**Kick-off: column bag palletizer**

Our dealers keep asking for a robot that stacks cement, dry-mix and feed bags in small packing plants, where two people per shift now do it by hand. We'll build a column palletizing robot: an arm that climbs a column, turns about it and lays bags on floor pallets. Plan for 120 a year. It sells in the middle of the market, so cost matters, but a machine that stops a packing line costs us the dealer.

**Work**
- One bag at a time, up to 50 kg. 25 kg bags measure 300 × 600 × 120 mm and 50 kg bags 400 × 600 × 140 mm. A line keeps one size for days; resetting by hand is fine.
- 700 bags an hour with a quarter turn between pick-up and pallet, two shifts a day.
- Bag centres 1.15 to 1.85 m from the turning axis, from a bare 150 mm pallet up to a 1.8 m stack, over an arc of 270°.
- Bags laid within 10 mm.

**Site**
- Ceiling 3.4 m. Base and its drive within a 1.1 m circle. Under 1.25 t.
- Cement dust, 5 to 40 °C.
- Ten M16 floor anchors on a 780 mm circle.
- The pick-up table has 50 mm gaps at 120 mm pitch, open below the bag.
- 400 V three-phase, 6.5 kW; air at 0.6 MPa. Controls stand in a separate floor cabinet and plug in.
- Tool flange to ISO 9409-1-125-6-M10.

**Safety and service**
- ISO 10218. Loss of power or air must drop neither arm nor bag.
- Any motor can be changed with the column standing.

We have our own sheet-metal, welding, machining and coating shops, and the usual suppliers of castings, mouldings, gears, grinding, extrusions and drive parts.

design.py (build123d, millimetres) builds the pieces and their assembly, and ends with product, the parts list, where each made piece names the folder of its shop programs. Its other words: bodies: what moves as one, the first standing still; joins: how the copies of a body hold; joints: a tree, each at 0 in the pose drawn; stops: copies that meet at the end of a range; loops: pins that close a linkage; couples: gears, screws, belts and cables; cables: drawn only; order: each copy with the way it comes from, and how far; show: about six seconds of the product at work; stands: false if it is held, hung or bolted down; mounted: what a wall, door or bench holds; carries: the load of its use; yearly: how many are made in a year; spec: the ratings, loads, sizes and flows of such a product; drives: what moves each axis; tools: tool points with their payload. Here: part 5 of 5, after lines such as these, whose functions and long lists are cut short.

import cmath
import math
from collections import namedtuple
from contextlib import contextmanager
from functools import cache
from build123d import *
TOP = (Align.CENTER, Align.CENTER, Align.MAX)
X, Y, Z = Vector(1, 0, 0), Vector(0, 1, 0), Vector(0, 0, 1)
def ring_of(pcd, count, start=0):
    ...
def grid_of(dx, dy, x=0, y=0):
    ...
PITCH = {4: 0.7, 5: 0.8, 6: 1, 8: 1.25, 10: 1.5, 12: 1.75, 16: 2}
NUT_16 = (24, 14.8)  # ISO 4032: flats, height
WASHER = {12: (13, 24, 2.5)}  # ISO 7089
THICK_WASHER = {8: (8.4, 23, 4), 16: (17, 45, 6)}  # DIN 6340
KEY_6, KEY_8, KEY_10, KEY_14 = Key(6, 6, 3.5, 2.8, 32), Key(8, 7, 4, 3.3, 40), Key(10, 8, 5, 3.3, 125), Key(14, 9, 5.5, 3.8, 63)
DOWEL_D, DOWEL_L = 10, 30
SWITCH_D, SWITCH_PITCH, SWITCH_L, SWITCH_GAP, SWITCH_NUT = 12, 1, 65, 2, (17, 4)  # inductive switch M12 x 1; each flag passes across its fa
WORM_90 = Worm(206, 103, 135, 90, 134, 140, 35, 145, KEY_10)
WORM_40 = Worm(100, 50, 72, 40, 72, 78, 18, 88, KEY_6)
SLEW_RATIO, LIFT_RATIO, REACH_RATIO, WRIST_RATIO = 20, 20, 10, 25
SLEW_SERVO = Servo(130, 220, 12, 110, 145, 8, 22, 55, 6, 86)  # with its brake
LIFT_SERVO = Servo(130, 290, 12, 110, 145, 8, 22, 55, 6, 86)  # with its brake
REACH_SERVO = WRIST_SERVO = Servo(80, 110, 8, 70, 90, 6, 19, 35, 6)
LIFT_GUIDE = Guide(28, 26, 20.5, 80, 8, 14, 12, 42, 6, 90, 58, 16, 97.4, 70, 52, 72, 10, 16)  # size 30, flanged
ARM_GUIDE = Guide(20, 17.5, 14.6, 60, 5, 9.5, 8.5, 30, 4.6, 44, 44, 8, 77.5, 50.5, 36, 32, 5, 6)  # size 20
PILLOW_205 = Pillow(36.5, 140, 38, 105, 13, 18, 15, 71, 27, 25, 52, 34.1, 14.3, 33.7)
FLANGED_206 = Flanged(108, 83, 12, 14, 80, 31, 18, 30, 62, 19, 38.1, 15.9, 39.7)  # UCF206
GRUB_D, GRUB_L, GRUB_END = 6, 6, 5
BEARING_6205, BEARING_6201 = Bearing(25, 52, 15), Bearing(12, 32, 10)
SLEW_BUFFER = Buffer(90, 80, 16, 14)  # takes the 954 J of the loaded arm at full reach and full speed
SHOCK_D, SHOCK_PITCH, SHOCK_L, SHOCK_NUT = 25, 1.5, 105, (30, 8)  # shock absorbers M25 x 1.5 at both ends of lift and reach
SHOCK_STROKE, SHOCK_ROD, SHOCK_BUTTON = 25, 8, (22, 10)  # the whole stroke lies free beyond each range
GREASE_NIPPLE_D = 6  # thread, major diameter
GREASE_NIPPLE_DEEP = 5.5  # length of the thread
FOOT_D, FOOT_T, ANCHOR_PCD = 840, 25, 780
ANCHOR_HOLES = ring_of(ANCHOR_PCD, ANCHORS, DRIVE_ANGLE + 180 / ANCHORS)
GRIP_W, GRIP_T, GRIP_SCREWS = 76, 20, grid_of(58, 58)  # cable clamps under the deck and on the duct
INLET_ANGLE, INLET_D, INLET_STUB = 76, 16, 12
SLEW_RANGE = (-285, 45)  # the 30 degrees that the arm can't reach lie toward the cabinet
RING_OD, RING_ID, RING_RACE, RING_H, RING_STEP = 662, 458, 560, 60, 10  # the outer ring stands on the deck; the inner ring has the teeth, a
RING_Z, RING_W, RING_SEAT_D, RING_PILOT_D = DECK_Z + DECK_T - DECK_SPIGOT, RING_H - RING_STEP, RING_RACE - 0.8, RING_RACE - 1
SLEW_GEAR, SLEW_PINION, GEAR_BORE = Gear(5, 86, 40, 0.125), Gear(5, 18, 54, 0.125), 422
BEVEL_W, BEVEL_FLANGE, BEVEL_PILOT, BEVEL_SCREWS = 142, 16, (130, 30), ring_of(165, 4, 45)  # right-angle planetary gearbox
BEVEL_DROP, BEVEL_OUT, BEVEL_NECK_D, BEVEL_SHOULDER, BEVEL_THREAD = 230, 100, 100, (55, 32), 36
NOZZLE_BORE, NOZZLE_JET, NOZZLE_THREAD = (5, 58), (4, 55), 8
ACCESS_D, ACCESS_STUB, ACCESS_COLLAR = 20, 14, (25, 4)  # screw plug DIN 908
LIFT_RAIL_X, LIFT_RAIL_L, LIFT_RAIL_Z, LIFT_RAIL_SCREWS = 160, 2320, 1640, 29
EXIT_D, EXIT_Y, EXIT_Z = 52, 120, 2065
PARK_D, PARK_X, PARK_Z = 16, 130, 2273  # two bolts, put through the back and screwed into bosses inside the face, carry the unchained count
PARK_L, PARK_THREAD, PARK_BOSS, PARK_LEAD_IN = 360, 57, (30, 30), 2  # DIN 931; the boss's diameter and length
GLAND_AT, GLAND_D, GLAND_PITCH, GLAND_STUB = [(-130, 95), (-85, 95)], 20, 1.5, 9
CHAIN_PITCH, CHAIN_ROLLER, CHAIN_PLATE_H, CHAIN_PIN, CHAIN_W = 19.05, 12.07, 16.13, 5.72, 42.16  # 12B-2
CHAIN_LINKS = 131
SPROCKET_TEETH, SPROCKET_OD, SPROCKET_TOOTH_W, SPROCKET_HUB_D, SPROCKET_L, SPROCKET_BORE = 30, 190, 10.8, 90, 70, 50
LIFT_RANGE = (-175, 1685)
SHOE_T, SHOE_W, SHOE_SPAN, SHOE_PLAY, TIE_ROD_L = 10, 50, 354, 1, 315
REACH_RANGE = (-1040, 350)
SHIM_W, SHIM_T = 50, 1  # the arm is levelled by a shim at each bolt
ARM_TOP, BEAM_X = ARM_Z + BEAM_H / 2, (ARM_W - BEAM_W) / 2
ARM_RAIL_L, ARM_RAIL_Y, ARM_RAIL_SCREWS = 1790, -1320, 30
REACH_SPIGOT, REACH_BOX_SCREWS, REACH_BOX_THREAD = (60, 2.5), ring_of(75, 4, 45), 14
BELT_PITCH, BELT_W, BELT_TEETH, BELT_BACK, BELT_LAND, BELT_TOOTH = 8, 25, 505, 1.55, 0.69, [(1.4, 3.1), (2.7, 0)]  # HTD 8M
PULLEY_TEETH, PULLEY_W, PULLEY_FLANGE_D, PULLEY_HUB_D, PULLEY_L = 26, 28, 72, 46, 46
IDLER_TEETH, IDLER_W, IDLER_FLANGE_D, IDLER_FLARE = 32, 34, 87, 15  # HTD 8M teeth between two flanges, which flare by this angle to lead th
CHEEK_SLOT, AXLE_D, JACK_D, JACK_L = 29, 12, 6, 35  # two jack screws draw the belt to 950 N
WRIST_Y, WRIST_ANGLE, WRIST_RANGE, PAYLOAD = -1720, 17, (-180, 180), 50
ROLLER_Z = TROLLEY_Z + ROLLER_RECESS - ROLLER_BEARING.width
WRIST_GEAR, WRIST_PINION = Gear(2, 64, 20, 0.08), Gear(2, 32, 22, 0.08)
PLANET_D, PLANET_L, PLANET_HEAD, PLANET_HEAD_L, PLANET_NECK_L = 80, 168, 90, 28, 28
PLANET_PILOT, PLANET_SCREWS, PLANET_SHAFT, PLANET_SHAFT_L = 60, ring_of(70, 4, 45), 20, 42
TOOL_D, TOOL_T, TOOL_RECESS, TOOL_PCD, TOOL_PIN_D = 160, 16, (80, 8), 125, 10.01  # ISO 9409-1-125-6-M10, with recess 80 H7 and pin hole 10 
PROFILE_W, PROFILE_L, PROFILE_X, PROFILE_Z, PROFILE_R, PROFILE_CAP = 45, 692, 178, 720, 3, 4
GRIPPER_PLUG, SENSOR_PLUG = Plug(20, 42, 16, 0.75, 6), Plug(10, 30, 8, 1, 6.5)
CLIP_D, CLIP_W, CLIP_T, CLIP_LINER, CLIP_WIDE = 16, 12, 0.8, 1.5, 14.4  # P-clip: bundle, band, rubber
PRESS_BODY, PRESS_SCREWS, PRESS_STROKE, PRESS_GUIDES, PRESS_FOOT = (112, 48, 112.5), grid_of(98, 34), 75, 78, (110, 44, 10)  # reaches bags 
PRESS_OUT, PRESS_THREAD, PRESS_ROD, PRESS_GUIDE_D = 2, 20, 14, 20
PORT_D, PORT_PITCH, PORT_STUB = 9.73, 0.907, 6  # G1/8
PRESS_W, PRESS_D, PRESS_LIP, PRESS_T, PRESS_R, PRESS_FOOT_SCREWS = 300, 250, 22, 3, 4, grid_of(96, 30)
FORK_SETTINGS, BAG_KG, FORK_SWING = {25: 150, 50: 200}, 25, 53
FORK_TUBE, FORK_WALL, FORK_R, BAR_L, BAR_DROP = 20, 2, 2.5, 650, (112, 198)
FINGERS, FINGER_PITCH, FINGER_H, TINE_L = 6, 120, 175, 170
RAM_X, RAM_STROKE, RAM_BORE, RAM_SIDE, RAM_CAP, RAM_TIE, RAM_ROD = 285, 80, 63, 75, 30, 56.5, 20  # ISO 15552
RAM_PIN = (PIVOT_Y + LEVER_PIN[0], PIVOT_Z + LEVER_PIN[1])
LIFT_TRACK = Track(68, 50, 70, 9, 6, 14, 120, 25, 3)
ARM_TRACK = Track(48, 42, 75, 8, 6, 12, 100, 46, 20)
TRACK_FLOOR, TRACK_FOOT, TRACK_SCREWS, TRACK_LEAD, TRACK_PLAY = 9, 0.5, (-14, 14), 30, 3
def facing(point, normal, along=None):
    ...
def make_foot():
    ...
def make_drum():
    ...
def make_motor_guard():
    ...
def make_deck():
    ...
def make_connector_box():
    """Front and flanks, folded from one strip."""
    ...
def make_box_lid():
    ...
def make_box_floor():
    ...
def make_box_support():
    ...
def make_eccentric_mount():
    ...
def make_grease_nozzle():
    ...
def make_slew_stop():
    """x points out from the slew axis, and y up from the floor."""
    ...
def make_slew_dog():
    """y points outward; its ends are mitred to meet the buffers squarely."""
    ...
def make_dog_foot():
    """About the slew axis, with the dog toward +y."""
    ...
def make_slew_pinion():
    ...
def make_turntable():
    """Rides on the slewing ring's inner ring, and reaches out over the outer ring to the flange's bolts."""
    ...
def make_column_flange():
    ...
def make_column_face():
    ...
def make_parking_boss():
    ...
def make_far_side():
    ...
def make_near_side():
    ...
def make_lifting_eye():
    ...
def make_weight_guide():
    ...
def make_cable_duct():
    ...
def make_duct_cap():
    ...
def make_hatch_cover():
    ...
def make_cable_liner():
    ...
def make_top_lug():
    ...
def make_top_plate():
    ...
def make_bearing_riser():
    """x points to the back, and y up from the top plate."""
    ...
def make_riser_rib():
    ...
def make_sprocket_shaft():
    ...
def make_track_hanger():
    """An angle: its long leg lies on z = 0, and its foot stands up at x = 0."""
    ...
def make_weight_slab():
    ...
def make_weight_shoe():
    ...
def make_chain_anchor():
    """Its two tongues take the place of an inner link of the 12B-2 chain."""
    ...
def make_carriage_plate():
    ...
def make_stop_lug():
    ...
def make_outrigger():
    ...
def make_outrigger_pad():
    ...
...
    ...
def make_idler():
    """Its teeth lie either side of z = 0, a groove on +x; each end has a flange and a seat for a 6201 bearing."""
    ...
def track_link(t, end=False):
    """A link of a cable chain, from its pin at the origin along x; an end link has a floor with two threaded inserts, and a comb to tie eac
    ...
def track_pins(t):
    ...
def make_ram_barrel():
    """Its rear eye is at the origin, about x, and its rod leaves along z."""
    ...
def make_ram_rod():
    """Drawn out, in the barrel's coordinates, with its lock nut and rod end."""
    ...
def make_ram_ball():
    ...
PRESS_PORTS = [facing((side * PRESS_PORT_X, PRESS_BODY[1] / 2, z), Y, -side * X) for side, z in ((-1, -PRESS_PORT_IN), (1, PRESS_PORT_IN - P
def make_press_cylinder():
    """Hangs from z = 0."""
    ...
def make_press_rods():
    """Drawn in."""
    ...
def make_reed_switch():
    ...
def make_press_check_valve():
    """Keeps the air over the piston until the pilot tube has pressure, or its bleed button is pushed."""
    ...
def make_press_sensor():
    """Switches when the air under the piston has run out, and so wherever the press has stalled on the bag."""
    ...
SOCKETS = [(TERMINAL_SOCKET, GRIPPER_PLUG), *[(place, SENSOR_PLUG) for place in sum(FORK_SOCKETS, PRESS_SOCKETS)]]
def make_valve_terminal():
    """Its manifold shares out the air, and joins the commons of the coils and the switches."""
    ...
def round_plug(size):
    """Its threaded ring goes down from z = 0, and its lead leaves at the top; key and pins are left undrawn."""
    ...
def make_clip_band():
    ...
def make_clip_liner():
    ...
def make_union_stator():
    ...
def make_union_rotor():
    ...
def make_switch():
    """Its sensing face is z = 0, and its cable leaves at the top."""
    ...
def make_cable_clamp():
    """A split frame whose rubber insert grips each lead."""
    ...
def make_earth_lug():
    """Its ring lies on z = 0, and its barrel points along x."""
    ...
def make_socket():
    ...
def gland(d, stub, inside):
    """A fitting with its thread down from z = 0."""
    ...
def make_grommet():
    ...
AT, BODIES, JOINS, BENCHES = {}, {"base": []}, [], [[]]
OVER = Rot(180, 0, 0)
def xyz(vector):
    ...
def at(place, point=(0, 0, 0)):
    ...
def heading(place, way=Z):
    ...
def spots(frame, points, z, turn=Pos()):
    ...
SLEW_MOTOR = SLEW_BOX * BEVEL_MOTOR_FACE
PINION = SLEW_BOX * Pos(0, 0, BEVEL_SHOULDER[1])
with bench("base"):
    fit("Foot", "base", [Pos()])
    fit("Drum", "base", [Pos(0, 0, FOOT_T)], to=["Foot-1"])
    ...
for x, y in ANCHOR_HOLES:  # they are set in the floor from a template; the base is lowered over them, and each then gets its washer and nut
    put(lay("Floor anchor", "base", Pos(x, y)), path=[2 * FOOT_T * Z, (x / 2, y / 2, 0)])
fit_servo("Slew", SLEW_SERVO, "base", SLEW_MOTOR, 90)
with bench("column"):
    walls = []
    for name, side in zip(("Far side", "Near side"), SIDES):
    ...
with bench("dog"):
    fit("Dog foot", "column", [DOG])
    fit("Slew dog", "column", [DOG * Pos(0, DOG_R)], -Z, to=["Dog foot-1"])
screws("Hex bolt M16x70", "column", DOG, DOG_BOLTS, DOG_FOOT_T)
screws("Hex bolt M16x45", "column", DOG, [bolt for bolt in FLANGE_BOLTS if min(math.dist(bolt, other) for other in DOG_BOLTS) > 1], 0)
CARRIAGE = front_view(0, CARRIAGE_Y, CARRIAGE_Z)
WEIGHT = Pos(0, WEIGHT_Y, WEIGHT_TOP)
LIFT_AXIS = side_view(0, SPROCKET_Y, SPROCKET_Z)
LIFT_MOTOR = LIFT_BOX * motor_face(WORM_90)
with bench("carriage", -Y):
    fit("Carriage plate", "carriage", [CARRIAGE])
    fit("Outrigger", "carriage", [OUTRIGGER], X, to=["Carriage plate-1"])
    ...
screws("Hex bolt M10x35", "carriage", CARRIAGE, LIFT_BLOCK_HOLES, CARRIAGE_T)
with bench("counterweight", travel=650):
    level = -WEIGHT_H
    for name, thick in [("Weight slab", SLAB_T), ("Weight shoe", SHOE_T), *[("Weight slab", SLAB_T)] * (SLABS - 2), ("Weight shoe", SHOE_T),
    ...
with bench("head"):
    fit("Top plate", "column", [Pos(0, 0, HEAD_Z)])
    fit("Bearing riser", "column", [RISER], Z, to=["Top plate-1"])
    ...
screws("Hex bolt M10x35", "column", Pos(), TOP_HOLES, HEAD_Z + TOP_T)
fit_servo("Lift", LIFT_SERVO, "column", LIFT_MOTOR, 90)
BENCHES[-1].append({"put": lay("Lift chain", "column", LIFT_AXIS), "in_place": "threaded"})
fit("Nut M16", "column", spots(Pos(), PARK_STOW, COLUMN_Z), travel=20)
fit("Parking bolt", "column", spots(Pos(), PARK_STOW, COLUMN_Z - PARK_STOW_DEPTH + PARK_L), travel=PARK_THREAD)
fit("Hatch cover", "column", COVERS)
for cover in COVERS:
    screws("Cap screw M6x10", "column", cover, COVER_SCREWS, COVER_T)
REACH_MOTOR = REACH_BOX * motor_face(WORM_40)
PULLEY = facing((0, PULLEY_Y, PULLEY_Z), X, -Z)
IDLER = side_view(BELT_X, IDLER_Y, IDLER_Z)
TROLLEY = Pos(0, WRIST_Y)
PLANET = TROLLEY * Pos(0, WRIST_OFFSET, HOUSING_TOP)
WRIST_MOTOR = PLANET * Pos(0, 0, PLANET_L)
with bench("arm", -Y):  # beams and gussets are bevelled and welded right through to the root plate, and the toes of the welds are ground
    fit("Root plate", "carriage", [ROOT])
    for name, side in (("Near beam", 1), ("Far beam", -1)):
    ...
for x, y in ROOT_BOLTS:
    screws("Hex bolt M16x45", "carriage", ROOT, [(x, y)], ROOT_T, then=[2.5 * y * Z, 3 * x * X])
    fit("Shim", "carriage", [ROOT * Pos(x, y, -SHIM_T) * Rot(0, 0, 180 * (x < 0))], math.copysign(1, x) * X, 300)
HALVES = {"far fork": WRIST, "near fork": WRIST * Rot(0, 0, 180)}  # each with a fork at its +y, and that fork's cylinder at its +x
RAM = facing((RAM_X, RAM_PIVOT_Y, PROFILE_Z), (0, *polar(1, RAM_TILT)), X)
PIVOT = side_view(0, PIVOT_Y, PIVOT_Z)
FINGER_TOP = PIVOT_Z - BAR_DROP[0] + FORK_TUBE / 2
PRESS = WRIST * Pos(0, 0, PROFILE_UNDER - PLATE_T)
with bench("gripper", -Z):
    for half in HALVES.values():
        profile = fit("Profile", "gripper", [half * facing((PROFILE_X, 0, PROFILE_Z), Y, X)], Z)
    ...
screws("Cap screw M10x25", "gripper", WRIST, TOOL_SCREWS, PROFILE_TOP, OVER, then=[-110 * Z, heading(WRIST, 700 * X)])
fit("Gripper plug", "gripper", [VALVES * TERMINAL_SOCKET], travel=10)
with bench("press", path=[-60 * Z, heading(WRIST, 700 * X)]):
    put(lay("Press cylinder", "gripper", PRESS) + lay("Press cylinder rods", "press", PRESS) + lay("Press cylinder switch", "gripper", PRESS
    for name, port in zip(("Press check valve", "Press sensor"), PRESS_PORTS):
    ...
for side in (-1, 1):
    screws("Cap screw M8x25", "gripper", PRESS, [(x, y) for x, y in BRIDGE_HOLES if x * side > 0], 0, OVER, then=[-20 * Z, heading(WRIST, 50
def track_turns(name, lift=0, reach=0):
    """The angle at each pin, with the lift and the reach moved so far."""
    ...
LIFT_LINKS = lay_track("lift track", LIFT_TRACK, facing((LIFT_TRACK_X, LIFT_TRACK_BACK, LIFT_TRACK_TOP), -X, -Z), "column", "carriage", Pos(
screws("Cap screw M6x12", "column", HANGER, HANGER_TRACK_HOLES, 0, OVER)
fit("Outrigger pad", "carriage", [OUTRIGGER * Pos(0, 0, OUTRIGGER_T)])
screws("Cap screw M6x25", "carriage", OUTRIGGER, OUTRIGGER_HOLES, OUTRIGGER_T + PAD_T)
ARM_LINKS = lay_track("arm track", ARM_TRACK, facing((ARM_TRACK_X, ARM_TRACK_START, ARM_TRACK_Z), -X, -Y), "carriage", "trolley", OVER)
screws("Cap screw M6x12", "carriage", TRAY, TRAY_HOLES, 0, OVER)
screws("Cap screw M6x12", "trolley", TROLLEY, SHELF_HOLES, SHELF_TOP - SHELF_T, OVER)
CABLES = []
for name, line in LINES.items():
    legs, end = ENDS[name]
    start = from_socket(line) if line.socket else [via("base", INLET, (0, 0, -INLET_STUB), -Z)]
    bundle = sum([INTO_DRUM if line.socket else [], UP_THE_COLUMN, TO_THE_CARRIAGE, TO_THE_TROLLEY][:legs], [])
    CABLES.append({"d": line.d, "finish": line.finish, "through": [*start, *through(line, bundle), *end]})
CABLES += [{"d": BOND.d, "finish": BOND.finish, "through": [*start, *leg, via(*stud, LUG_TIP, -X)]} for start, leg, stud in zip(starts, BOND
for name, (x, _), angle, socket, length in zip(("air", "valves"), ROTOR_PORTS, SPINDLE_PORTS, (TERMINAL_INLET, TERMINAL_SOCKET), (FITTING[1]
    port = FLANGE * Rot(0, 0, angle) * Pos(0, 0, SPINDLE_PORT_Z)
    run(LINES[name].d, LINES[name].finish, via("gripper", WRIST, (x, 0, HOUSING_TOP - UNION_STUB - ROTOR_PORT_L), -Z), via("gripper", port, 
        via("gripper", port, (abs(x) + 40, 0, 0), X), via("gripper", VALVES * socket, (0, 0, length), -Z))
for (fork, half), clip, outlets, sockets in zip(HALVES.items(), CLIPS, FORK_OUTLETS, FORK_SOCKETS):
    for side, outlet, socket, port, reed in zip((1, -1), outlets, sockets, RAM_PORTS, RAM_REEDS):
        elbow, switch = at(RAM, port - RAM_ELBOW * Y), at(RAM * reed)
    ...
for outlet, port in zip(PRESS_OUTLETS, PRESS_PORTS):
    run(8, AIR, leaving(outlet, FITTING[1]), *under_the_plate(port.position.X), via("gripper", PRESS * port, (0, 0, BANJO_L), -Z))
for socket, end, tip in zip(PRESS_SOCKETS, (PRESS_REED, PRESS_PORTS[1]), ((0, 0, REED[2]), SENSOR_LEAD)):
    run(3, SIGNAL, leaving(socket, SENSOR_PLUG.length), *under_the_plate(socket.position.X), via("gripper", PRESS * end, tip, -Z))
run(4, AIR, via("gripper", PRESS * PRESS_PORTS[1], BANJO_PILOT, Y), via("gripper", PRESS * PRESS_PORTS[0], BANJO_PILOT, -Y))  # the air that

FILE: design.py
# ================================================================ pieces
S235, S355, C45, ALLOY, ALUMINIUM, STAINLESS = "mild steel S235", "structural steel S355", "steel C45", "alloy steel 42CrMo4", "aluminium 6061-T6", "stainless steel 304"
LIGHT, DARK, RED, BRIGHT, BLACK = "#d4d8d4 paint", "#34373b paint", "#b5202a paint", "bright steel", "black paint"
MADE = {
    (S235, DARK): "Foot, Drum, Deck, Connector box, Box lid, Box floor, Box support, Motor guard, Weight slab",
    (S355, DARK): "Slew stop",
    (S235, LIGHT): "Column flange, Near side, Far side, Column face, Parking boss, Weight guide, Cable duct, Duct cap, Hatch cover, Top lug, Lifting eye, Track hanger, Top plate, "
                   "Bearing riser, Riser rib, Carriage plate, Outrigger, Outrigger pad, Stop lug, Root plate, Near beam, Far beam, Root gusset, Crosspiece, Tray, Reach flag, Gearbox seat, Seat web, Anvil, "
                   "Pulley bearer, Idler cheek, Trolley plate, Post foot, Post, Shelf, Striker, Pivot foot, Pivot post",
    (S355, LIGHT): "Slew dog, Dog foot",
    (S355, BRIGHT): "Turntable",
    (S355, RED): "Swing arm",
    (S355, "zinc steel"): "Lever",
    (C45, BRIGHT): "Eccentric mount, Grease nozzle, Centring ring, Sprocket shaft, Fork shaft",
    (C45, "zinc steel"): "Chain anchor, Idler spacer",
    (ALLOY, "blackened steel"): "Slew pinion, Wrist gear, Wrist pinion",
    (ALLOY, BRIGHT): "Pulley shaft",
    (ALUMINIUM, "aluminium"): "Spindle, Clamp block, Clamp cap, Gripper plate, Bridge",
    (ALUMINIUM, BLACK): "Wrist housing",
    ("aluminium 6063-T6", "aluminium"): "Profile",
    (STAINLESS, "stainless steel"): "Fork bar, Bar bush, Upright, Tine, Press plate",
    ("acetal (POM)", "white plastic"): "Weight shoe, Cable liner",
}
PIECES = {name: {"folder": name.lower().replace(" ", "_"), "material": material, "finish": finish} for (material, finish), names in MADE.items() for name in names.split(", ")}
MADE_NAMES = list(PIECES)
STANDARDS = {"Cap screw": "ISO4762", "Button screw": "ISO7380", "Hex bolt": "ISO4017", "Nut": "ISO4032", "Lock nut": "ISO7040", "Washer": "ISO7089"}
PIECES |= {name: {"bought": name.replace(kind, standard)} for name in AT for kind, standard in STANDARDS.items() if name.startswith(kind)}
PIECES |= {"Tie rod": {"bought": f"ROD M10x{TIE_ROD_L}"}, "Dowel": {"bought": f"ISO2338 {DOWEL_D}x{DOWEL_L}"}, "Set screw": {"bought": f"ISO4026 M8x{SET_SCREW_L}"},
           "Jack screw": {"bought": f"ISO4026 M{JACK_D}x{JACK_L}"}}
PIECES |= {f"{name} bearing {ring} ring": {"bought": f"BEARING {size}"} for name, size in (("Idler", 6201), ("Pulley", 6205)) for ring in ("outer", "inner")}


def thread(place, d, depth, male=False, pitch=None):
    return {"male": male, "d": d, "pitch": pitch or PITCH[d], "from": xyz(at(place)), "to": xyz(at(place, (0, 0, -depth)))}


def taps(frame, points, z, d, depth, turn=Pos()):
    return [thread(place, d, depth) for place in spots(frame, points, z, turn)]

def buy(title, parts):
    """parts: name, material, finish, grams and threads of each part of one unit."""
    for name, material, finish, grams, *threads in parts:
        PIECES[name] = {"bought": title, "material": material, "finish": finish, "grams": grams} | ({"threads": threads} if threads else {})


GEARBOX_PAINT = "#b9c6cf paint"
for axis, title, grams in (("Slew", "AC servo motor 130 flange, 400 V 2.3 kW 15 Nm, spring brake 16 Nm 24 V, absolute encoder", (10000, 3800)),
                           ("Lift", "AC servo motor 130 flange, 400 V 3 kW 14.3 Nm, spring brake 20 Nm 24 V, absolute encoder", (11500, 4200)),
                           ("Reach", "AC servo motor 80 flange, 230 V 750 W 2.39 Nm, 4500 rpm, absolute encoder", (2000, 800)),
                           ("Wrist", "AC servo motor 80 flange, 230 V 750 W 2.39 Nm, absolute encoder", (2000, 800))):
    buy(title, [(f"{axis} motor", "aluminium and steel", BLACK, grams[0]), (f"{axis} motor rotor", "steel", BRIGHT, grams[1])])
for axis, w, m, ratio, feet, grams in (("Lift", WORM_90, LIFT_SERVO, LIFT_RATIO, LIFT_FEET, (8500, 1500, 3500)), ("Reach", WORM_40, REACH_SERVO, REACH_RATIO, REACH_TAPS, (1500, 240, 560))):
    threads = [thread(*foot) for foot in feet] + taps(motor_face(w), ring_of(m.pcd, 4, 45), 0, m.screw, 2 * m.screw)
    buy(f"worm gearbox size {w.offset}, {ratio}:1, servo flange", [(f"{axis} gearbox", "aluminium", GEARBOX_PAINT, grams[0], *threads), (f"{axis} worm", "steel", BRIGHT, grams[1]),
                                                                  (f"{axis} worm wheel", "steel and bronze", BRIGHT, grams[2])])
buy(f"planetary gearbox size {PLANET_D}, {WRIST_RATIO}:1", [
    ("Wrist gearbox", "aluminium and steel", "#a9c3d4 paint", 2300, *taps(Pos(), PLANET_SCREWS, 0, 6, 12, OVER), *taps(Pos(), ring_of(WRIST_SERVO.pcd, 4, 45), PLANET_L, 6, 14)),
    ("Wrist gearbox input", "steel", BRIGHT, 600), ("Wrist gearbox output", "steel", BRIGHT, 900, thread(Pos(0, 0, -PLANET_SHAFT_L) * OVER, 8, 18))])
buy(f"right-angle planetary gearbox size {BEVEL_W}, {SLEW_RATIO}:1, 4 arcmin, 650 Nm, 16 kN radial, splined shaft", [
    ("Slew gearbox", "aluminium and steel", BLACK, 18000, *taps(BEVEL_MOTOR_FACE, ring_of(SLEW_SERVO.pcd, 4, 45), 0, SLEW_SERVO.screw, 2 * SLEW_SERVO.screw)),
    ("Slew gearbox input", "steel", BRIGHT, 580), ("Slew gearbox output", "steel", BRIGHT, 8000, thread(Pos(0, 0, BEVEL_END), 16, BEVEL_THREAD))])
buy(f"four-point ball slewing ring bearing {RING_ID} x {RING_OD} x {RING_H}, sealed, with {SLEW_GEAR.teeth} hardened inner teeth of module {SLEW_GEAR.module}, their high point marked", [
    ("Slewing ring inner", "steel", BRIGHT, 36500), ("Slewing ring outer", "steel", BRIGHT, 34000, thread(RING_NIPPLE, GREASE_NIPPLE_D, NOZZLE_THREAD))])
buy("crossed roller bearing RU124, 80 x 165 x 22, sealed", [("Wrist bearing outer ring", "steel", BRIGHT, 1479), ("Wrist bearing inner ring", "steel", BRIGHT, 1121)])
for name, kind, p, paint, grams in (("Outboard bearing", "flanged bearing unit UCF206", FLANGED_206, LIGHT, (960, 140)),
                                    ("Pillow block", "pillow block bearing", PILLOW_205, "#1f3d36 paint", (715, 86))):
    buy(f"cast {kind} for a {p.bore} mm shaft, with two grub screws", [
        (name, "cast iron", paint, grams[0]), (f"{name} ring", "steel", BRIGHT, grams[1], *[thread(place * Pos(0, 0, -1), GRUB_D, GRUB_L - 1) for place in grub_places(p)]),
        (f"{name} grub", "steel", "blackened steel", 1, thread(Pos(), GRUB_D, GRUB_L, True))])
for name, title, g, grams in (("Lift", f"30, flanged, {LIFT_RAIL_L} long, 38.7 kN", LIFT_GUIDE, (10400, 1090)), ("Arm", f"20, standard, {ARM_RAIL_L} long, 17.8 kN", ARM_GUIDE, (3950, 300))):
    buy(f"profile rail and carriage {title}", [(f"{name} rail", "hardened steel", BRIGHT, grams[0]),
                                              (f"{name} block", "hardened steel", "blackened steel", grams[1], *taps(Pos(), grid_of(g.along, g.across), g.top, g.thread, g.deep))])
buy(f"duplex sprocket 12B-2, {SPROCKET_TEETH} teeth, hardened, bore {SPROCKET_BORE} with keyway",
    [("Sprocket", "steel C45", "blackened steel", 6400, thread(facing((SPROCKET_HUB_D / 2, 0, SET_SCREW_Z), X), 8, (SPROCKET_HUB_D - SPROCKET_BORE) / 2 - KEY_14.hub))])
buy(f"duplex roller chain 12B-2, {CHAIN_LINKS} links, 58 kN", [("Lift chain", "steel", "#4a4540 steel", 5690)])
buy(f"timing belt HTD {BELT_TEETH * BELT_PITCH}-8M-{BELT_W}, polyurethane with steel cords", [("Belt", "TPU", "white plastic", 620)])
buy(f"timing pulley HTD {PULLEY_TEETH}-8M-{BELT_W}, flanged, bore 18 with keyway", [("Pulley", "steel C45", "zinc steel", 830)])
buy(f"timing idler pulley HTD {IDLER_TEETH}-8M-{BELT_W}, flanged, hard anodised, bore {BEARING_6201.outside} in each end", [("Idler", ALUMINIUM, "aluminium", 370)])
for key, grams in ((KEY_6, 9), (KEY_10, 77), (KEY_14, 59)):
    buy(f"feather key {key.width} x {key.height} x {key.length} to DIN 6885 A", [(f"Key {key.width}", "steel C45", BRIGHT, grams)])
for (d, size), grams in zip(THICK_WASHER.items(), (11, 64)):
    buy(f"hardened clamping washer to DIN 6340 for M{d}, {size[1]} x {size[2]}", [(f"Thick washer M{d}", "hardened steel", "blackened steel", grams)])
buy(f"hexagon bolt to DIN 931, M{PARK_D} x {PARK_L}, class 8.8", [("Parking bolt", "steel", "zinc steel", 600, thread(Pos(0, 0, PARK_THREAD - PARK_L), PARK_D, PARK_THREAD, True))])
buy(f"elastomer crash buffer {SLEW_BUFFER.d} x {SLEW_BUFFER.height}, stroke 38, 1300 J and 55 kN in an emergency, one stud M{SLEW_BUFFER.thread}",
    [("Slew buffer", "TPE", "black rubber", 330, thread(Pos(), SLEW_BUFFER.thread, SLEW_BUFFER.stud, True))])
buy(f"hydraulic shock absorber M{SHOCK_D} x {SHOCK_PITCH}, stroke {SHOCK_STROKE}, 136 J a stroke and 340 J in an emergency", [
    ("Shock absorber", "steel", "blackened steel", 230, thread(Pos(), SHOCK_D, SHOCK_L, True, SHOCK_PITCH)), ("Shock absorber rod", "steel", "chrome", 45)])
buy(f"thin hexagon lock nut M{SHOCK_D} x {SHOCK_PITCH}, {SHOCK_NUT[0]} across",
    [("Shock absorber nut", "steel", "blackened steel", 18, thread(Pos(0, 0, SHOCK_NUT[1]), SHOCK_D, SHOCK_NUT[1], pitch=SHOCK_PITCH))])
buy(f"slotted levelling shim {SHIM_W} x {SHIM_W}, picked from 0.5 to 1.5 thick", [("Shim", STAINLESS, "stainless steel", 15)])
buy("grease nipple M6, DIN 71412 A, straight", [("Grease nipple", "zinc steel", "zinc steel", 3.1, thread(Pos(), GREASE_NIPPLE_D, GREASE_NIPPLE_DEEP, True))])
buy("screw plug DIN908 M20x1.5, steel, hexagon socket 10", [("Screw plug", "steel", "zinc steel", 42, thread(Pos(), ACCESS_D, ACCESS_STUB, True, GLAND_PITCH))])
buy(f"split cable entry clamp {GRIP_W} x {GRIP_W} with strain relief for 11 leads", [("Cable clamp", "PA6-GF30", "black plastic", 130)])
for name, t, grams in (("Lift track", LIFT_TRACK, (85, 85, 3)), ("Arm track", ARM_TRACK, (50, 55, 2))):
    inserts = [thread(facing((t.pitch / 2, -t.height / 2 - TRACK_FOOT, z), -Y), 6, TRACK_FLOOR) for z in TRACK_SCREWS]
    buy(f"cable chain {t.height - 2 * t.bar} x {t.width - 2 * t.wall}, pitch {t.pitch}, radius {t.radius}, ends with tie combs", [
        (f"{name} end", "PA6-GF30", "black plastic", grams[0], *inserts), (f"{name} link", "PA6-GF30", "black plastic", grams[1]), (f"{name} pins", "acetal (POM)", "#d9b81e plastic", grams[2])])
buy(f"air cylinder ISO 15552, bore {RAM_BORE}, stroke {RAM_STROKE}, with end lock, ball eyes, speed valves and two reed switches", [
    ("Fork cylinder", "aluminium", "aluminium", 1600), ("Fork cylinder rod", "steel", "chrome", 900), ("Eye ball", "steel", BRIGHT, 50), ("Fork cylinder switch", "PA6", "black plastic", 2)])
buy(f"guided air cylinder, bore 32, stroke {PRESS_STROKE}, ports G1/8, with one reed switch", [
    ("Press cylinder", "aluminium", "aluminium", 1400, *taps(Pos(), PRESS_SCREWS, 0, 8, PRESS_THREAD), *[thread(port, PORT_D, PORT_STUB + 1, pitch=PORT_PITCH) for port in PRESS_PORTS]),
    ("Press cylinder switch", "PA6", "black plastic", 2),
    ("Press cylinder rods", "steel", "chrome", 1100, *taps(Pos(), PRESS_FOOT_SCREWS, -PRESS_BODY[2] - PRESS_OUT - PRESS_FOOT[2], 8, PRESS_FOOT[2], OVER))])
for name, title in (("Press check valve", "pilot-operated check valve G1/8 with speed valve and manual bleed, 8 mm tube, 4 mm pilot"),
                    ("Press sensor", "back-pressure switch fitting G1/8, 24 V, with speed valve and 4 mm branch, 8 mm tube")):
    buy(title, [(name, "brass and PBT", "nickel", 45, thread(Pos(), PORT_D, PORT_STUB, True, PORT_PITCH))])
buy("valve terminal: manifold with 10 mm inlet and silencers, three 5/2 valves with two coils 24 V 1 W each, six M8 inputs, 19-pole socket M16",
    [("Valve terminal", "aluminium", "aluminium", 800, *[thread(place, size.thread, size.reach + 2, pitch=size.pitch) for place, size in SOCKETS])])
for name, title, size, grams in (("Gripper plug", "M16, 19 pins, 60 V 3 A", GRIPPER_PLUG, 35), ("Sensor plug", "M8 A, 3 pins, 60 V 3 A", SENSOR_PLUG, 6)):
    buy(f"keyed circular cable plug {title}", [(name, "PA6 and brass", "black plastic", grams, thread(Pos(), size.thread, size.reach, True, size.pitch))])
buy(f"P-clip {CLIP_D} mm, band {CLIP_W} wide, rubber-lined steel, M5", [("P-clip band", "zinc steel", "zinc steel", 6.8), ("P-clip liner", "rubber", "black rubber", 1.7)])
PIECES["P-clip liner"]["flexible"] = True
buy("rotary union, one air passage with 10 mm push-in ports, and slip ring 18 x 2 A with one lead at each end", [("Rotary union", "aluminium", "#2f5fa8 paint", 380), ("Rotary union rotor", "steel", BRIGHT, 420)])
buy("inductive proximity switch M12 x 1, 24 V, 4 mm", [("Switch", "brass", "nickel", 30, thread(Pos(0, 0, SWITCH_L - 5), SWITCH_D, SWITCH_L - 5, True, SWITCH_PITCH))])
buy("thin hexagon lock nut M12 x 1, 17 across, nickel-plated", [("Switch nut", "brass", "nickel", 4, thread(Pos(0, 0, SWITCH_NUT[1]), SWITCH_D, SWITCH_NUT[1], pitch=SWITCH_PITCH))])
buy("crimp ring terminal M6 for two earth wires of 4 mm2, tinned", [("Earth lug", "copper", "nickel", 3)])
buy("heavy-duty bulkhead socket size 10B, two levers, keyed modules 2 x 4 poles 690 V 40 A and 8 poles 400 V 16 A, with earth contact", [("Power socket", "aluminium", "grey paint", 260)])
buy("heavy-duty bulkhead socket size 10B, two levers, keyed insert of 42 poles 250 V 10 A, with earth contact", [("Signal socket", "aluminium", "grey paint", 220)])
buy("push-in bulkhead coupling for 10 mm tube, M16 x 1.5", [("Air inlet", "brass", "nickel", 50, thread(Pos(), INLET_D, INLET_STUB, True, GLAND_PITCH))])
buy("nylon gland M20 x 1.5 for cable 7 to 13 mm", [("Cable gland", "PA6", "black plastic", 11, thread(Pos(), GLAND_D, GLAND_STUB, True, GLAND_PITCH))])
buy(f"rubber grommet for a {EXIT_D} mm hole", [("Grommet", "rubber", "black rubber", 12)])
buy("floor anchor M16 with washer and nut", [("Floor anchor", "steel", "zinc steel", 135)])
buy("keyless shaft-hub clamp 25 x 50 with taper rings, 400 Nm", [("Locking sleeve", "steel", "blackened steel", 240)])
buy("T-slot nut for profile, slot 10, M8, drop-in with ball, steel", [("Slot nut", "steel", "zinc steel", 17.7, thread(Pos(0, 0, 1.8), 8, 9.3))])
buy(f"end cap for profile {PROFILE_W} x {PROFILE_W}", [("Profile cap", "PA6", "black plastic", 10)])


# ================================================================ motion
def joint(name, kind, on, moves, place, span=None, way=Z, **more):
    return {"name": name, "type": kind, "on": on, "moves": moves, "at": xyz(at(place)), "axis": xyz(heading(place, way))} | ({"range": list(span)} if span else {}) | more


def geared(follows, drive, ratio, follower, driver, **more):
    return {"follows": follows, "drive": drive, "ratio": ratio, "between": [f"{follower}-1", f"{driver}-1"]} | more


def drive(name, fixed, moving, rated, peak, speed, **more):
    return {"joint": name, "by": [fixed, moving], "rated": rated, "peak": peak, "speed": speed} | more


SLEW_STAGE, WRIST_STAGE = SLEW_GEAR.teeth / SLEW_PINION.teeth, -WRIST_GEAR.teeth / WRIST_PINION.teeth
LIFT_TURN, REACH_TURN = 360 / (SPROCKET_TEETH * CHAIN_PITCH), 360 / (PULLEY_TEETH * BELT_PITCH)  # degrees a millimetre
# Inside a radius of 1050 the controller keeps the gripper above the column flange, and turns it only while the forks' switches show them shut.
# Inside a radius of 800 it opens the forks only with the gripper square to the arm.
# Slew, lift and reach pass a flag before each end; from there on the controller allows a third of full speed, and stops an axis whose encoder disagrees.
JOINTS = [
    joint("slew", "hinge", "base", "column", Pos(0, 0, RING_Z + RING_H / 2), SLEW_RANGE),
    joint("lift", "slide", "column", "carriage", CARRIAGE, LIFT_RANGE, Y),
    joint("reach", "slide", "carriage", "trolley", TROLLEY * Pos(0, 0, ARM_TOP), REACH_RANGE, -Y),
    joint("wrist", "hinge", "trolley", "gripper", TROLLEY * Pos(0, 0, ROLLER_Z), WRIST_RANGE),
    joint("press", "slide", "gripper", "press", PRESS, (0, PRESS_STROKE), -Z),
    joint("weight", "slide", "column", "weight", WEIGHT, LIFT_RANGE, -Z),
    joint("idler", "hinge", "carriage", "idler", IDLER),
    joint("slew shaft", "hinge", "base", "slew shaft", PINION), joint("slew rotor", "hinge", "base", "slew rotor", SLEW_MOTOR),
    joint("lift shaft", "hinge", "column", "lift shaft", LIFT_AXIS), joint("lift rotor", "hinge", "column", "lift rotor", LIFT_MOTOR),
    joint("reach shaft", "hinge", "carriage", "reach shaft", PULLEY), joint("reach rotor", "hinge", "carriage", "reach rotor", REACH_MOTOR),
    joint("wrist shaft", "hinge", "trolley", "wrist shaft", PLANET), joint("wrist rotor", "hinge", "trolley", "wrist rotor", WRIST_MOTOR),
]
COUPLES = [
    geared("slew shaft", "slew", SLEW_STAGE, "Slew pinion", "Slewing ring inner"),
    geared("slew rotor", "slew shaft", SLEW_RATIO, "Slew gearbox input", "Slew gearbox output", unit=True),
    geared("lift shaft", "lift", -LIFT_TURN, "Sprocket", "Chain anchor", belt="Lift chain-1"),
    geared("lift rotor", "lift shaft", LIFT_RATIO, "Lift worm", "Lift worm wheel", unit=True),
    {"follows": "weight", "drive": "lift shaft", "ratio": -1 / LIFT_TURN, "between": ["Chain anchor-2", "Sprocket-1"], "belt": "Lift chain-1"},
    geared("reach shaft", "reach", -REACH_TURN, "Pulley", "Clamp cap", belt="Belt-1"),
    geared("reach rotor", "reach shaft", REACH_RATIO, "Reach worm", "Reach worm wheel", unit=True),
    {"follows": "idler", "drive": "reach shaft", "between": ["Idler-1", "Pulley-1"], "belt": "Belt-1"},
    geared("wrist shaft", "wrist", WRIST_STAGE, "Wrist pinion", "Wrist gear"),
    geared("wrist rotor", "wrist shaft", WRIST_RATIO, "Wrist gearbox input", "Wrist gearbox output", unit=True),
]
STOPS = [{"joint": name, "at": end, "between": pair} for name, end, pair in (
    ("slew", SLEW_RANGE[0], ["Slew dog-1", "Slew buffer-1"]), ("slew", SLEW_RANGE[1], ["Slew dog-1", "Slew buffer-2"]),
    ("lift", LIFT_RANGE[0], ["Shock absorber rod-1", "Column flange-1"]), ("lift", LIFT_RANGE[1], ["Shock absorber rod-3", "Top plate-1"]),
    ("reach", REACH_RANGE[0], ["Shock absorber rod-6", "Anvil-1"]), ("reach", REACH_RANGE[1], ["Shock absorber rod-5", "Crosspiece-1"]),
    *[("press", end, ["Press cylinder rods-1", "Press cylinder-1"]) for end in (0, PRESS_STROKE)])]
DRIVES = [  # the servo drives limit each peak to what the gearing bears
    drive("slew", "Slew motor-1", "Slew motor rotor-1", 1300, 2800, 90, brake=True),
    drive("lift", "Lift motor-1", "Lift motor rotor-1", 2300, 4500, 1000, brake=True),
    drive("reach", "Reach motor-1", "Reach motor rotor-1", 600, 1400, 1200),
    drive("wrist", "Wrist motor-1", "Wrist motor rotor-1", 110, 220, 180),
    drive("press", "Press cylinder-1", "Press cylinder rods-1", 390, 480, 250),
]
LOOPS = []
for k, (fork, half) in enumerate(HALVES.items(), 1):
    JOINTS += [joint(fork, "hinge", "gripper", fork, half * PIVOT, (-1, FORK_SWING + 1)), joint(f"{fork} barrel", "hinge", "gripper", f"{fork} barrel", half * RAM, (-3, 3), X),
               joint(f"{fork} rod", "slide", f"{fork} barrel", f"{fork} rod", half * RAM, (0, RAM_STROKE), -Z)]
    LOOPS.append({"between": [f"{fork} rod", fork], "at": xyz(at(half, (RAM_X, *RAM_PIN))), "axis": xyz(heading(half, X))})
    STOPS += [{"joint": f"{fork} rod", "at": end, "between": [f"Fork cylinder rod-{k}", f"Fork cylinder-{k}"]} for end in (0, RAM_STROKE)]
    DRIVES.append(drive(f"{fork} rod", f"Fork cylinder-{k}", f"Fork cylinder rod-{k}", 1680, 1870, 300))
TRACKS = {"lift track": (LIFT_TRACK, LIFT_LINKS), "arm track": (ARM_TRACK, ARM_LINKS)}
for name, (t, links) in TRACKS.items():
    most = 2 * math.degrees(math.asin(t.pitch / 2 / t.radius))
    for k, turn in list(enumerate(track_turns(name)))[t.resting:]:
        JOINTS.append(joint(links[k + 1][0], "hinge", links[k][0], links[k + 1][0], links[k + 1][1], (round(-turn - TRACK_PLAY * (k > t.resting), 2), round(most - turn + TRACK_PLAY, 2)), limp=True))
    LOOPS.append({"between": [links[-2][0], links[-1][0]], "at": xyz(at(links[-1][1])), "axis": xyz(heading(links[-1][1]))})

OPEN, SHUT = {f"{fork} rod": RAM_STROKE for fork in HALVES}, {f"{fork} rod": 0 for fork in HALVES}
CYCLE = [  # lays a bag down, fetches the next from the conveyor and brings it over the pallet: 700 bags an hour
    (0.3, OPEN),
    (0.35, {"lift": 200}),
    (1.4, {"slew": -90, "reach": -600, "wrist": 72, "lift": 800}),
    (0.4, {"lift": 600}),
    (0.3, SHUT),
    (0.4, {"lift": 800, "press": 45}),
    (1.5, {"slew": 0, "reach": 0, "wrist": 0, "lift": 200}),
    (0.45, {"lift": 0, "press": 0}),
]


def show():
    steps, pose = [], dict.fromkeys(["slew", "lift", "reach", "wrist", "press", *SHUT], 0)
    for seconds, goal in CYCLE:
        start, goal = pose, pose | goal
        count = max(1, math.ceil(max(abs(goal[axis] - start[axis]) for axis in ("lift", "reach")) / 100))
        for k in range(1, count + 1):
            pose = {axis: start[axis] + (goal[axis] - start[axis]) * k / count for axis in start}
            move = dict(pose)
            for name, (t, _) in TRACKS.items():
                turns = track_turns(name, pose["lift"], pose["reach"])
                bend = [i for i, turn in enumerate(turns) if turn > 15]
                move |= {f"{name} {i + 1}": turn - drawn for i, (turn, drawn) in enumerate(zip(turns, track_turns(name))) if i >= t.resting and i not in (bend[1], bend[3])}
            steps.append({"move": {axis: round(value, 3) for axis, value in move.items()}, "seconds": round(seconds / count, 3), "steady": True})
    return steps


def copies(name, piece):
    return [place * piece for place in AT[name]]


if __name__ == "__main__":
    assembly = Compound(children=[
        *copies("Foot", make_foot()),  # Foot
        *copies("Drum", make_drum()),  # Drum
        *copies("Deck", make_deck()),  # Deck
        *copies("Connector box", make_connector_box()),  # Connector box
        *copies("Box lid", make_box_lid()),  # Box lid
        *copies("Box floor", make_box_floor()),  # Box floor
        *copies("Box support", make_box_support()),  # Box support
        *copies("Motor guard", make_motor_guard()),  # Motor guard
        *copies("Power socket", make_socket()),  # Power socket
        *copies("Signal socket", make_socket()),  # Signal socket
        *copies("Air inlet", gland(INLET_D, INLET_STUB, 10)),  # Air inlet
        *copies("Slew gearbox", make_bevel_housing()),  # Slew gearbox
        *copies("Slew gearbox input", make_bevel_input()),  # Slew gearbox input
        *copies("Slew gearbox output", make_bevel_output()),  # Slew gearbox output
        *copies("Eccentric mount", make_eccentric_mount()),  # Eccentric mount
        *copies("Slew motor", servo_stator(SLEW_SERVO)),  # Slew motor
        *copies("Slew motor rotor", servo_rotor(SLEW_SERVO)),  # Slew motor rotor
        *copies("Slew pinion", make_slew_pinion()),  # Slew pinion
        *copies("Grease nozzle", make_grease_nozzle()),  # Grease nozzle
        *copies("Grease nipple", make_grease_nipple_nipple()),  # Grease nipple
        *copies("Cable clamp", make_cable_clamp()),  # Cable clamp
        *copies("Slew stop", make_slew_stop()),  # Slew stop
        *copies("Slew buffer", buffer(SLEW_BUFFER)),  # Slew buffer
        *copies("Switch", make_switch()),  # Switch
        *copies("Switch nut", thin_nut(SWITCH_D, *SWITCH_NUT)),  # Switch nut
        *copies("Earth lug", make_earth_lug()),  # Earth lug
        *copies("Slewing ring inner", make_slewing_inner()),  # Slewing ring inner
        *copies("Slewing ring outer", make_slewing_outer()),  # Slewing ring outer
        *copies("Turntable", make_turntable()),  # Turntable
        *copies("Floor anchor", make_floor_anchor()),  # Floor anchor
        *copies("Column flange", make_column_flange()),  # Column flange
        *copies("Screw plug", make_screw_plug()),  # Screw plug
        *copies("Dog foot", make_dog_foot()),  # Dog foot
        *copies("Slew dog", make_slew_dog()),  # Slew dog
        *copies("Far side", make_far_side()),  # Far side
        *copies("Weight guide", make_weight_guide()),  # Weight guide
        *copies("Top lug", make_top_lug()),  # Top lug
        *copies("Lifting eye", make_lifting_eye()),  # Lifting eye
        *copies("Near side", make_near_side()),  # Near side
        *copies("Cable duct", make_cable_duct()),  # Cable duct
        *copies("Duct cap", make_duct_cap()),  # Duct cap
        *copies("Hatch cover", make_hatch_cover()),  # Hatch cover
        *copies("Column face", make_column_face()),  # Column face
        *copies("Parking boss", make_parking_boss()),  # Parking boss
        *copies("Parking bolt", hex_bolt(PARK_D, PARK_L)),  # Parking bolt
        *copies("Lift rail", rail(LIFT_GUIDE, LIFT_RAIL_L, LIFT_RAIL_SCREWS)),  # Lift rail
        *copies("Lift block", block(LIFT_GUIDE)),  # Lift block
        *copies("Grommet", make_grommet()),  # Grommet
        *copies("Track hanger", make_track_hanger()),  # Track hanger
        *copies("Cable liner", make_cable_liner()),  # Cable liner
        *copies("Carriage plate", make_carriage_plate()),  # Carriage plate
        *copies("Outrigger", make_outrigger()),  # Outrigger
        *copies("Outrigger pad", make_outrigger_pad()),  # Outrigger pad
        *copies("Stop lug", make_stop_lug()),  # Stop lug
        *copies("Shock absorber", make_shock_absorber()),  # Shock absorber
        *copies("Shock absorber rod", make_shock_rod()),  # Shock absorber rod
        *copies("Shock absorber nut", thin_nut(SHOCK_D, *SHOCK_NUT)),  # Shock absorber nut
        *copies("Dowel", rod(DOWEL_D, DOWEL_L)),  # Dowel
        *copies("Chain anchor", make_chain_anchor()),  # Chain anchor
        *copies("Weight slab", make_weight_slab()),  # Weight slab
        *copies("Weight shoe", make_weight_shoe()),  # Weight shoe
        *copies("Tie rod", rod(10, TIE_ROD_L, TOP)),  # Tie rod
        *copies("Top plate", make_top_plate()),  # Top plate
        *copies("Bearing riser", make_bearing_riser()),  # Bearing riser

        *copies("Riser rib", make_riser_rib()),  # Riser rib
        *copies("Lift gearbox", worm_housing(WORM_90, LIFT_SERVO, LIFT_FEET, LIFT_OIL)),  # Lift gearbox
        *copies("Lift worm", worm_screw(WORM_90, LIFT_SERVO)),  # Lift worm
        *copies("Lift worm wheel", worm_wheel(WORM_90)),  # Lift worm wheel
        *copies("Sprocket shaft", make_sprocket_shaft()),  # Sprocket shaft
        *copies("Sprocket", make_sprocket()),  # Sprocket
        *copies("Set screw", rod(8, SET_SCREW_L, TOP)),  # Set screw
        *copies("Outboard bearing", flanged_housing(FLANGED_206)),  # Outboard bearing
        *copies("Outboard bearing ring", insert_inner(FLANGED_206)),  # Outboard bearing ring
        *copies("Outboard bearing grub", rod(GRUB_D, GRUB_L, TOP)),  # Outboard bearing grub
        *copies("Cable gland", gland(GLAND_D, GLAND_STUB, 13)),  # Cable gland
        *copies("Lift motor", servo_stator(LIFT_SERVO)),  # Lift motor
        *copies("Lift motor rotor", servo_rotor(LIFT_SERVO)),  # Lift motor rotor
        *copies("Lift chain", make_lift_chain()),  # Lift chain
        *copies("Root plate", make_root_plate()),  # Root plate
        *copies("Near beam", make_near_beam()),  # Near beam
        *copies("Far beam", make_far_beam()),  # Far beam
        *copies("Root gusset", make_root_gusset()),  # Root gusset
        *copies("Shim", make_shim()),  # Shim
        *copies("Crosspiece", make_crosspiece()),  # Crosspiece
        *copies("Tray", make_tray()),  # Tray
        *copies("Reach flag", make_reach_flag()),  # Reach flag
        *copies("Gearbox seat", make_gearbox_seat()),  # Gearbox seat
        *copies("Seat web", make_seat_web()),  # Seat web
        *copies("Anvil", make_anvil()),  # Anvil
        *copies("Idler cheek", make_idler_cheek()),  # Idler cheek
        *copies("Arm rail", rail(ARM_GUIDE, ARM_RAIL_L, ARM_RAIL_SCREWS)),  # Arm rail
        *copies("Arm block", block(ARM_GUIDE)),  # Arm block
        *copies("Trolley plate", make_trolley_plate()),  # Trolley plate
        *copies("Post foot", make_post_foot()),  # Post foot
        *copies("Post", make_post()),  # Post
        *copies("Shelf", make_shelf()),  # Shelf
        *copies("Wrist bearing outer ring", make_roller_outer()),  # Wrist bearing outer ring
        *copies("Wrist bearing inner ring", make_roller_inner()),  # Wrist bearing inner ring
        *copies("Striker", make_striker()),  # Striker
        *copies("Spindle", make_spindle()),  # Spindle
        *copies("Wrist gear", make_wrist_gear()),  # Wrist gear
        *copies("Wrist housing", make_wrist_housing()),  # Wrist housing
        *copies("Wrist gearbox", make_planetary_housing()),  # Wrist gearbox
        *copies("Wrist gearbox input", make_planetary_input()),  # Wrist gearbox input
        *copies("Wrist gearbox output", make_planetary_output()),  # Wrist gearbox output
        *copies("Wrist pinion", make_wrist_pinion()),  # Wrist pinion
        *copies("Rotary union", make_union_stator()),  # Rotary union
        *copies("Rotary union rotor", make_union_rotor()),  # Rotary union rotor
        *copies("Wrist motor", servo_stator(WRIST_SERVO)),  # Wrist motor
        *copies("Wrist motor rotor", servo_rotor(WRIST_SERVO)),  # Wrist motor rotor
        *copies("Reach gearbox", worm_housing(WORM_40, REACH_SERVO, REACH_TAPS, REACH_OIL, REACH_SPIGOT)),  # Reach gearbox
        *copies("Reach worm", worm_screw(WORM_40, REACH_SERVO)),  # Reach worm
        *copies("Reach worm wheel", worm_wheel(WORM_40)),  # Reach worm wheel
        *copies("Pulley shaft", make_pulley_shaft()),  # Pulley shaft
        *copies("Pulley bearing outer ring", bearing_outer(BEARING_6205)),  # Pulley bearing outer ring
        *copies("Pulley bearing inner ring", bearing_inner(BEARING_6205)),  # Pulley bearing inner ring
        *copies("Pulley bearer", make_pulley_bearer()),  # Pulley bearer
        *copies("Pulley", make_pulley()),  # Pulley
        *copies("Reach motor", servo_stator(REACH_SERVO)),  # Reach motor
        *copies("Reach motor rotor", servo_rotor(REACH_SERVO)),  # Reach motor rotor
        *copies("Clamp block", make_clamp_block()),  # Clamp block
        *copies("Idler", make_idler()),  # Idler
        *copies("Idler bearing outer ring", bearing_outer(BEARING_6201)),  # Idler bearing outer ring
        *copies("Idler bearing inner ring", bearing_inner(BEARING_6201)),  # Idler bearing inner ring
        *copies("Idler spacer", make_idler_spacer()),  # Idler spacer
        *copies("Belt", make_belt()),  # Belt
        *copies("Jack screw", rod(JACK_D, JACK_L, TOP)),  # Jack screw
        *copies("Clamp cap", make_clamp_cap()),  # Clamp cap
        *copies("Profile", make_profile()),  # Profile
        *copies("Slot nut", make_slot_nut()),  # Slot nut
        *copies("Profile cap", make_profile_cap()),  # Profile cap
        *copies("Gripper plate", make_gripper_plate()),  # Gripper plate
        *copies("Centring ring", make_centring_ring()),  # Centring ring
        *copies("Valve terminal", make_valve_terminal()),  # Valve terminal
        *copies("Gripper plug", round_plug(GRIPPER_PLUG)),  # Gripper plug
        *copies("Sensor plug", round_plug(SENSOR_PLUG)),  # Sensor plug
        *copies("P-clip band", make_clip_band()),  # P-clip band
        *copies("P-clip liner", make_clip_liner()),  # P-clip liner
        *copies("Fork shaft", make_fork_shaft()),  # Fork shaft
        *copies("Pillow block", pillow_housing(PILLOW_205)),  # Pillow block
        *copies("Pillow block ring", insert_inner(PILLOW_205)),  # Pillow block ring
        *copies("Pillow block grub", rod(GRUB_D, GRUB_L, TOP)),  # Pillow block grub
        *copies("Swing arm", make_swing_arm()),  # Swing arm
        *copies("Locking sleeve", make_locking_sleeve()),  # Locking sleeve
        *copies("Lever", make_lever()),  # Lever
        *copies("Fork bar", make_fork_bar()),  # Fork bar
        *copies("Bar bush", make_bar_bush()),  # Bar bush
        *copies("Upright", make_upright()),  # Upright
        *copies("Tine", make_tine()),  # Tine
        *copies("Pivot foot", make_pivot_foot()),  # Pivot foot
        *copies("Pivot post", make_pivot_post()),  # Pivot post
        *copies("Fork cylinder", make_ram_barrel()),  # Fork cylinder
        *copies("Fork cylinder rod", make_ram_rod()),  # Fork cylinder rod
        *copies("Fork cylinder switch", make_reed_switch()),  # Fork cylinder switch
        *copies("Eye ball", make_ram_ball()),  # Eye ball
        *copies("Press cylinder", make_press_cylinder()),  # Press cylinder
        *copies("Press cylinder rods", make_press_rods()),  # Press cylinder rods
        *copies("Press cylinder switch", make_reed_switch()),  # Press cylinder switch
        *copies("Press check valve", make_press_check_valve()),  # Press check valve
        *copies("Press sensor", make_press_sensor()),  # Press sensor
        *copies("Bridge", make_bridge()),  # Bridge
        *copies("Press plate", make_press_plate()),  # Press plate
        *copies("Lift track end", track_link(LIFT_TRACK, end=True)),  # Lift track end
        *copies("Lift track link", track_link(LIFT_TRACK)),  # Lift track link
        *copies("Lift track pins", track_pins(LIFT_TRACK)),  # Lift track pins
        *copies("Arm track end", track_link(ARM_TRACK, end=True)),  # Arm track end
        *copies("Arm track link", track_link(ARM_TRACK)),  # Arm track link
        *copies("Arm track pins", track_pins(ARM_TRACK)),  # Arm track pins
        *copies("Button screw M8x12", button_screw(8, 12)),  # Button screw M8x12
        *copies("Cap screw M4x8", cap_screw(4, 8)),  # Cap screw M4x8
        *copies("Cap screw M5x10", cap_screw(5, 10)),  # Cap screw M5x10
        *copies("Cap screw M5x16", cap_screw(5, 16)),  # Cap screw M5x16
        *copies("Cap screw M5x25", cap_screw(5, 25)),  # Cap screw M5x25
        *copies("Cap screw M5x30", cap_screw(5, 30)),  # Cap screw M5x30
        *copies("Cap screw M5x70", cap_screw(5, 70)),  # Cap screw M5x70
        *copies("Cap screw M6x10", cap_screw(6, 10)),  # Cap screw M6x10
        *copies("Cap screw M6x12", cap_screw(6, 12)),  # Cap screw M6x12
        *copies("Cap screw M6x20", cap_screw(6, 20)),  # Cap screw M6x20
        *copies("Cap screw M6x25", cap_screw(6, 25)),  # Cap screw M6x25
        *copies("Cap screw M6x30", cap_screw(6, 30)),  # Cap screw M6x30
        *copies("Cap screw M6x35", cap_screw(6, 35)),  # Cap screw M6x35
        *copies("Cap screw M6x50", cap_screw(6, 50)),  # Cap screw M6x50
        *copies("Cap screw M6x65", cap_screw(6, 65)),  # Cap screw M6x65
        *copies("Cap screw M8x20", cap_screw(8, 20)),  # Cap screw M8x20
        *copies("Cap screw M8x25", cap_screw(8, 25)),  # Cap screw M8x25
        *copies("Cap screw M8x30", cap_screw(8, 30)),  # Cap screw M8x30
        *copies("Cap screw M10x25", cap_screw(10, 25)),  # Cap screw M10x25
        *copies("Cap screw M10x30", cap_screw(10, 30)),  # Cap screw M10x30
        *copies("Cap screw M10x35", cap_screw(10, 35)),  # Cap screw M10x35
        *copies("Cap screw M10x45", cap_screw(10, 45)),  # Cap screw M10x45
        *copies("Cap screw M12x35", cap_screw(12, 35)),  # Cap screw M12x35
        *copies("Cap screw M16x50", cap_screw(16, 50)),  # Cap screw M16x50
        *copies("Cap screw M16x55", cap_screw(16, 55)),  # Cap screw M16x55
        *copies("Hex bolt M8x16", hex_bolt(8, 16)),  # Hex bolt M8x16
        *copies("Hex bolt M8x55", hex_bolt(8, 55)),  # Hex bolt M8x55

        *copies("Hex bolt M8x60", hex_bolt(8, 60)),  # Hex bolt M8x60
        *copies("Hex bolt M10x25", hex_bolt(10, 25)),  # Hex bolt M10x25
        *copies("Hex bolt M10x35", hex_bolt(10, 35)),  # Hex bolt M10x35
        *copies("Hex bolt M12x90", hex_bolt(12, 90)),  # Hex bolt M12x90
        *copies("Hex bolt M16x30", hex_bolt(16, 30)),  # Hex bolt M16x30
        *copies("Hex bolt M16x40", hex_bolt(16, 40)),  # Hex bolt M16x40
        *copies("Hex bolt M16x45", hex_bolt(16, 45)),  # Hex bolt M16x45
        *copies("Hex bolt M16x70", hex_bolt(16, 70)),  # Hex bolt M16x70
        *copies("Key 6", parallel_key(KEY_6)),  # Key 6
        *copies("Key 10", parallel_key(KEY_10)),  # Key 10
        *copies("Key 14", parallel_key(KEY_14)),  # Key 14
        *copies("Lock nut M8", lock_nut(8)),  # Lock nut M8
        *copies("Lock nut M10", lock_nut(10)),  # Lock nut M10
        *copies("Lock nut M12", lock_nut(12)),  # Lock nut M12
        *copies("Nut M16", thin_nut(PARK_D, *NUT_16)),  # Nut M16
        *copies("Thick washer M8", washer(THICK_WASHER[8])),  # Thick washer M8
        *copies("Thick washer M16", washer(THICK_WASHER[16])),  # Thick washer M16
        *copies("Washer M12", washer(WASHER[12])),  # Washer M12
    ])

product = {
    "name": "Column bag palletizer",
    "yearly": 120,
    "pieces": PIECES,
    "bodies": BODIES,
    "joins": JOINS,
    "joints": JOINTS,
    "couples": COUPLES,
    "loops": LOOPS,
    "stops": STOPS,
    "drives": DRIVES,
    # The tool point lies between the tines, where the bag rests.
    "tools": [{"on": "Spindle-1", "at": [0, WRIST_Y, FINGER_TOP - FINGER_H + FORK_TUBE], "payload_kg": PAYLOAD}],
    # Supply and controls are in the floor cabinet; its leads plug into the two sockets under the connector box.
    # Mains 400 V 3~ + N + PE 25 A, through isolator, breakers and two contactors, feeds four servo drives with braking resistors: drives 1 and 2
    # from the three phases, drives 3 and 4 with 230 V from one phase each and the neutral. A drive that trips or loses power shorts its motor and so brakes it.
    # 24 V 5 A from the cabinet's power supply feeds the PLC, the brakes, the switches and the valves; each drive gives 5 V to its encoder.
    # The stop buttons and the gate switch work a two-channel safety relay (stop category 1). At once it has the drives brake the axes, and cuts the
    # 24 V of the valve coils, whose spools stay where they are. After 0.6 s, with the axes at rest, the slew and lift brakes close, the contactors
    # drop and the dump valve vents the air. A power cut closes both brakes at once. In either case the check valve keeps the press on the bag.
    #   slew motor    drive 1, 400 V, 7 A, 15 A peak      "slew power" 4 x 2.5 + 2 x 0.5 mm2 on 40 A poles, "slew encoder"
    #   lift motor    drive 2, 400 V, 9 A, 18 A peak      "lift power" 4 x 2.5 + 2 x 0.5 mm2 on 40 A poles, "lift encoder"
    #   two brakes    relays of drives 1, 2, 24 V 0.9 A   the pairs in "slew power" and "lift power", each on a 40 A and a 16 A pole
    #   reach motor   drive 3, 230 V, 4.6 A, 11 A peak    "reach power" 4 x 1 mm2 on 16 A poles, "reach encoder"
    #   wrist motor   drive 4, 230 V, 4.6 A, 9.2 A peak   "wrist power" 4 x 1 mm2 on 16 A poles, "wrist encoder"
    #   axis switches PLC inputs 1 to 3, 24 V 10 mA       "slew switch", "lift switch", "reach switch", 3 x 0.34 mm2
    #   reed switches PLC inputs 4 to 8, 24 V 10 mA       M8 plugs on the valve terminal: both forks open and shut, press up
    #   press sensor  PLC input 9, 24 V 10 mA             the sixth M8 plug: bag clamped
    #   valve coils   PLC outputs 1 to 6, 24 V 0.04 A     inside the valve terminal
    #   terminal      6 inputs, 6 coils, 3 commons        the gripper plug, the union's slip ring, 15 cores of "valves", 18 x 0.25 mm2
    #   dump valve    safety relay, 24 V 0.3 A            in the cabinet: two channels, soft start, with a lockable hand valve before it
    #   air pressure  PLC input 10, 24 V 10 mA            switch in the cabinet, behind the dump valve
    #   earth         the power socket's earth contact    4 mm2 to base, column, carriage and trolley; a core in each motor lead
    #   air           0.6 MPa from the dump valve         "air" 10 mm, through the union to the valve terminal; 8 mm to the cylinders
    # The cycle waits for the reed switches, and slews only once the press sensor says clamped. Without air, the cylinders' end locks keep shut forks shut; a fork that has stalled hangs free.
    "cables": CABLES,
    "order": BENCHES[0],
    "show": show(),
    "carries": [{"on": [f"Tine-{k + 1}" for k in range(2 * FINGERS)], "newtons": round(9.81 * PAYLOAD)}],
    "stands": False,
    "mounted": [f"Floor anchor-{k + 1}" for k in range(len(ANCHOR_HOLES))] + ["Foot-1"],
    "spec": {"grams": 1000000,
             "volts": 400, "watts": 6500, "mates": [["Foot-1", f"PCD {ANCHOR_PCD}"], ["Spindle-1", f"PCD {TOOL_PCD}"]]},
}
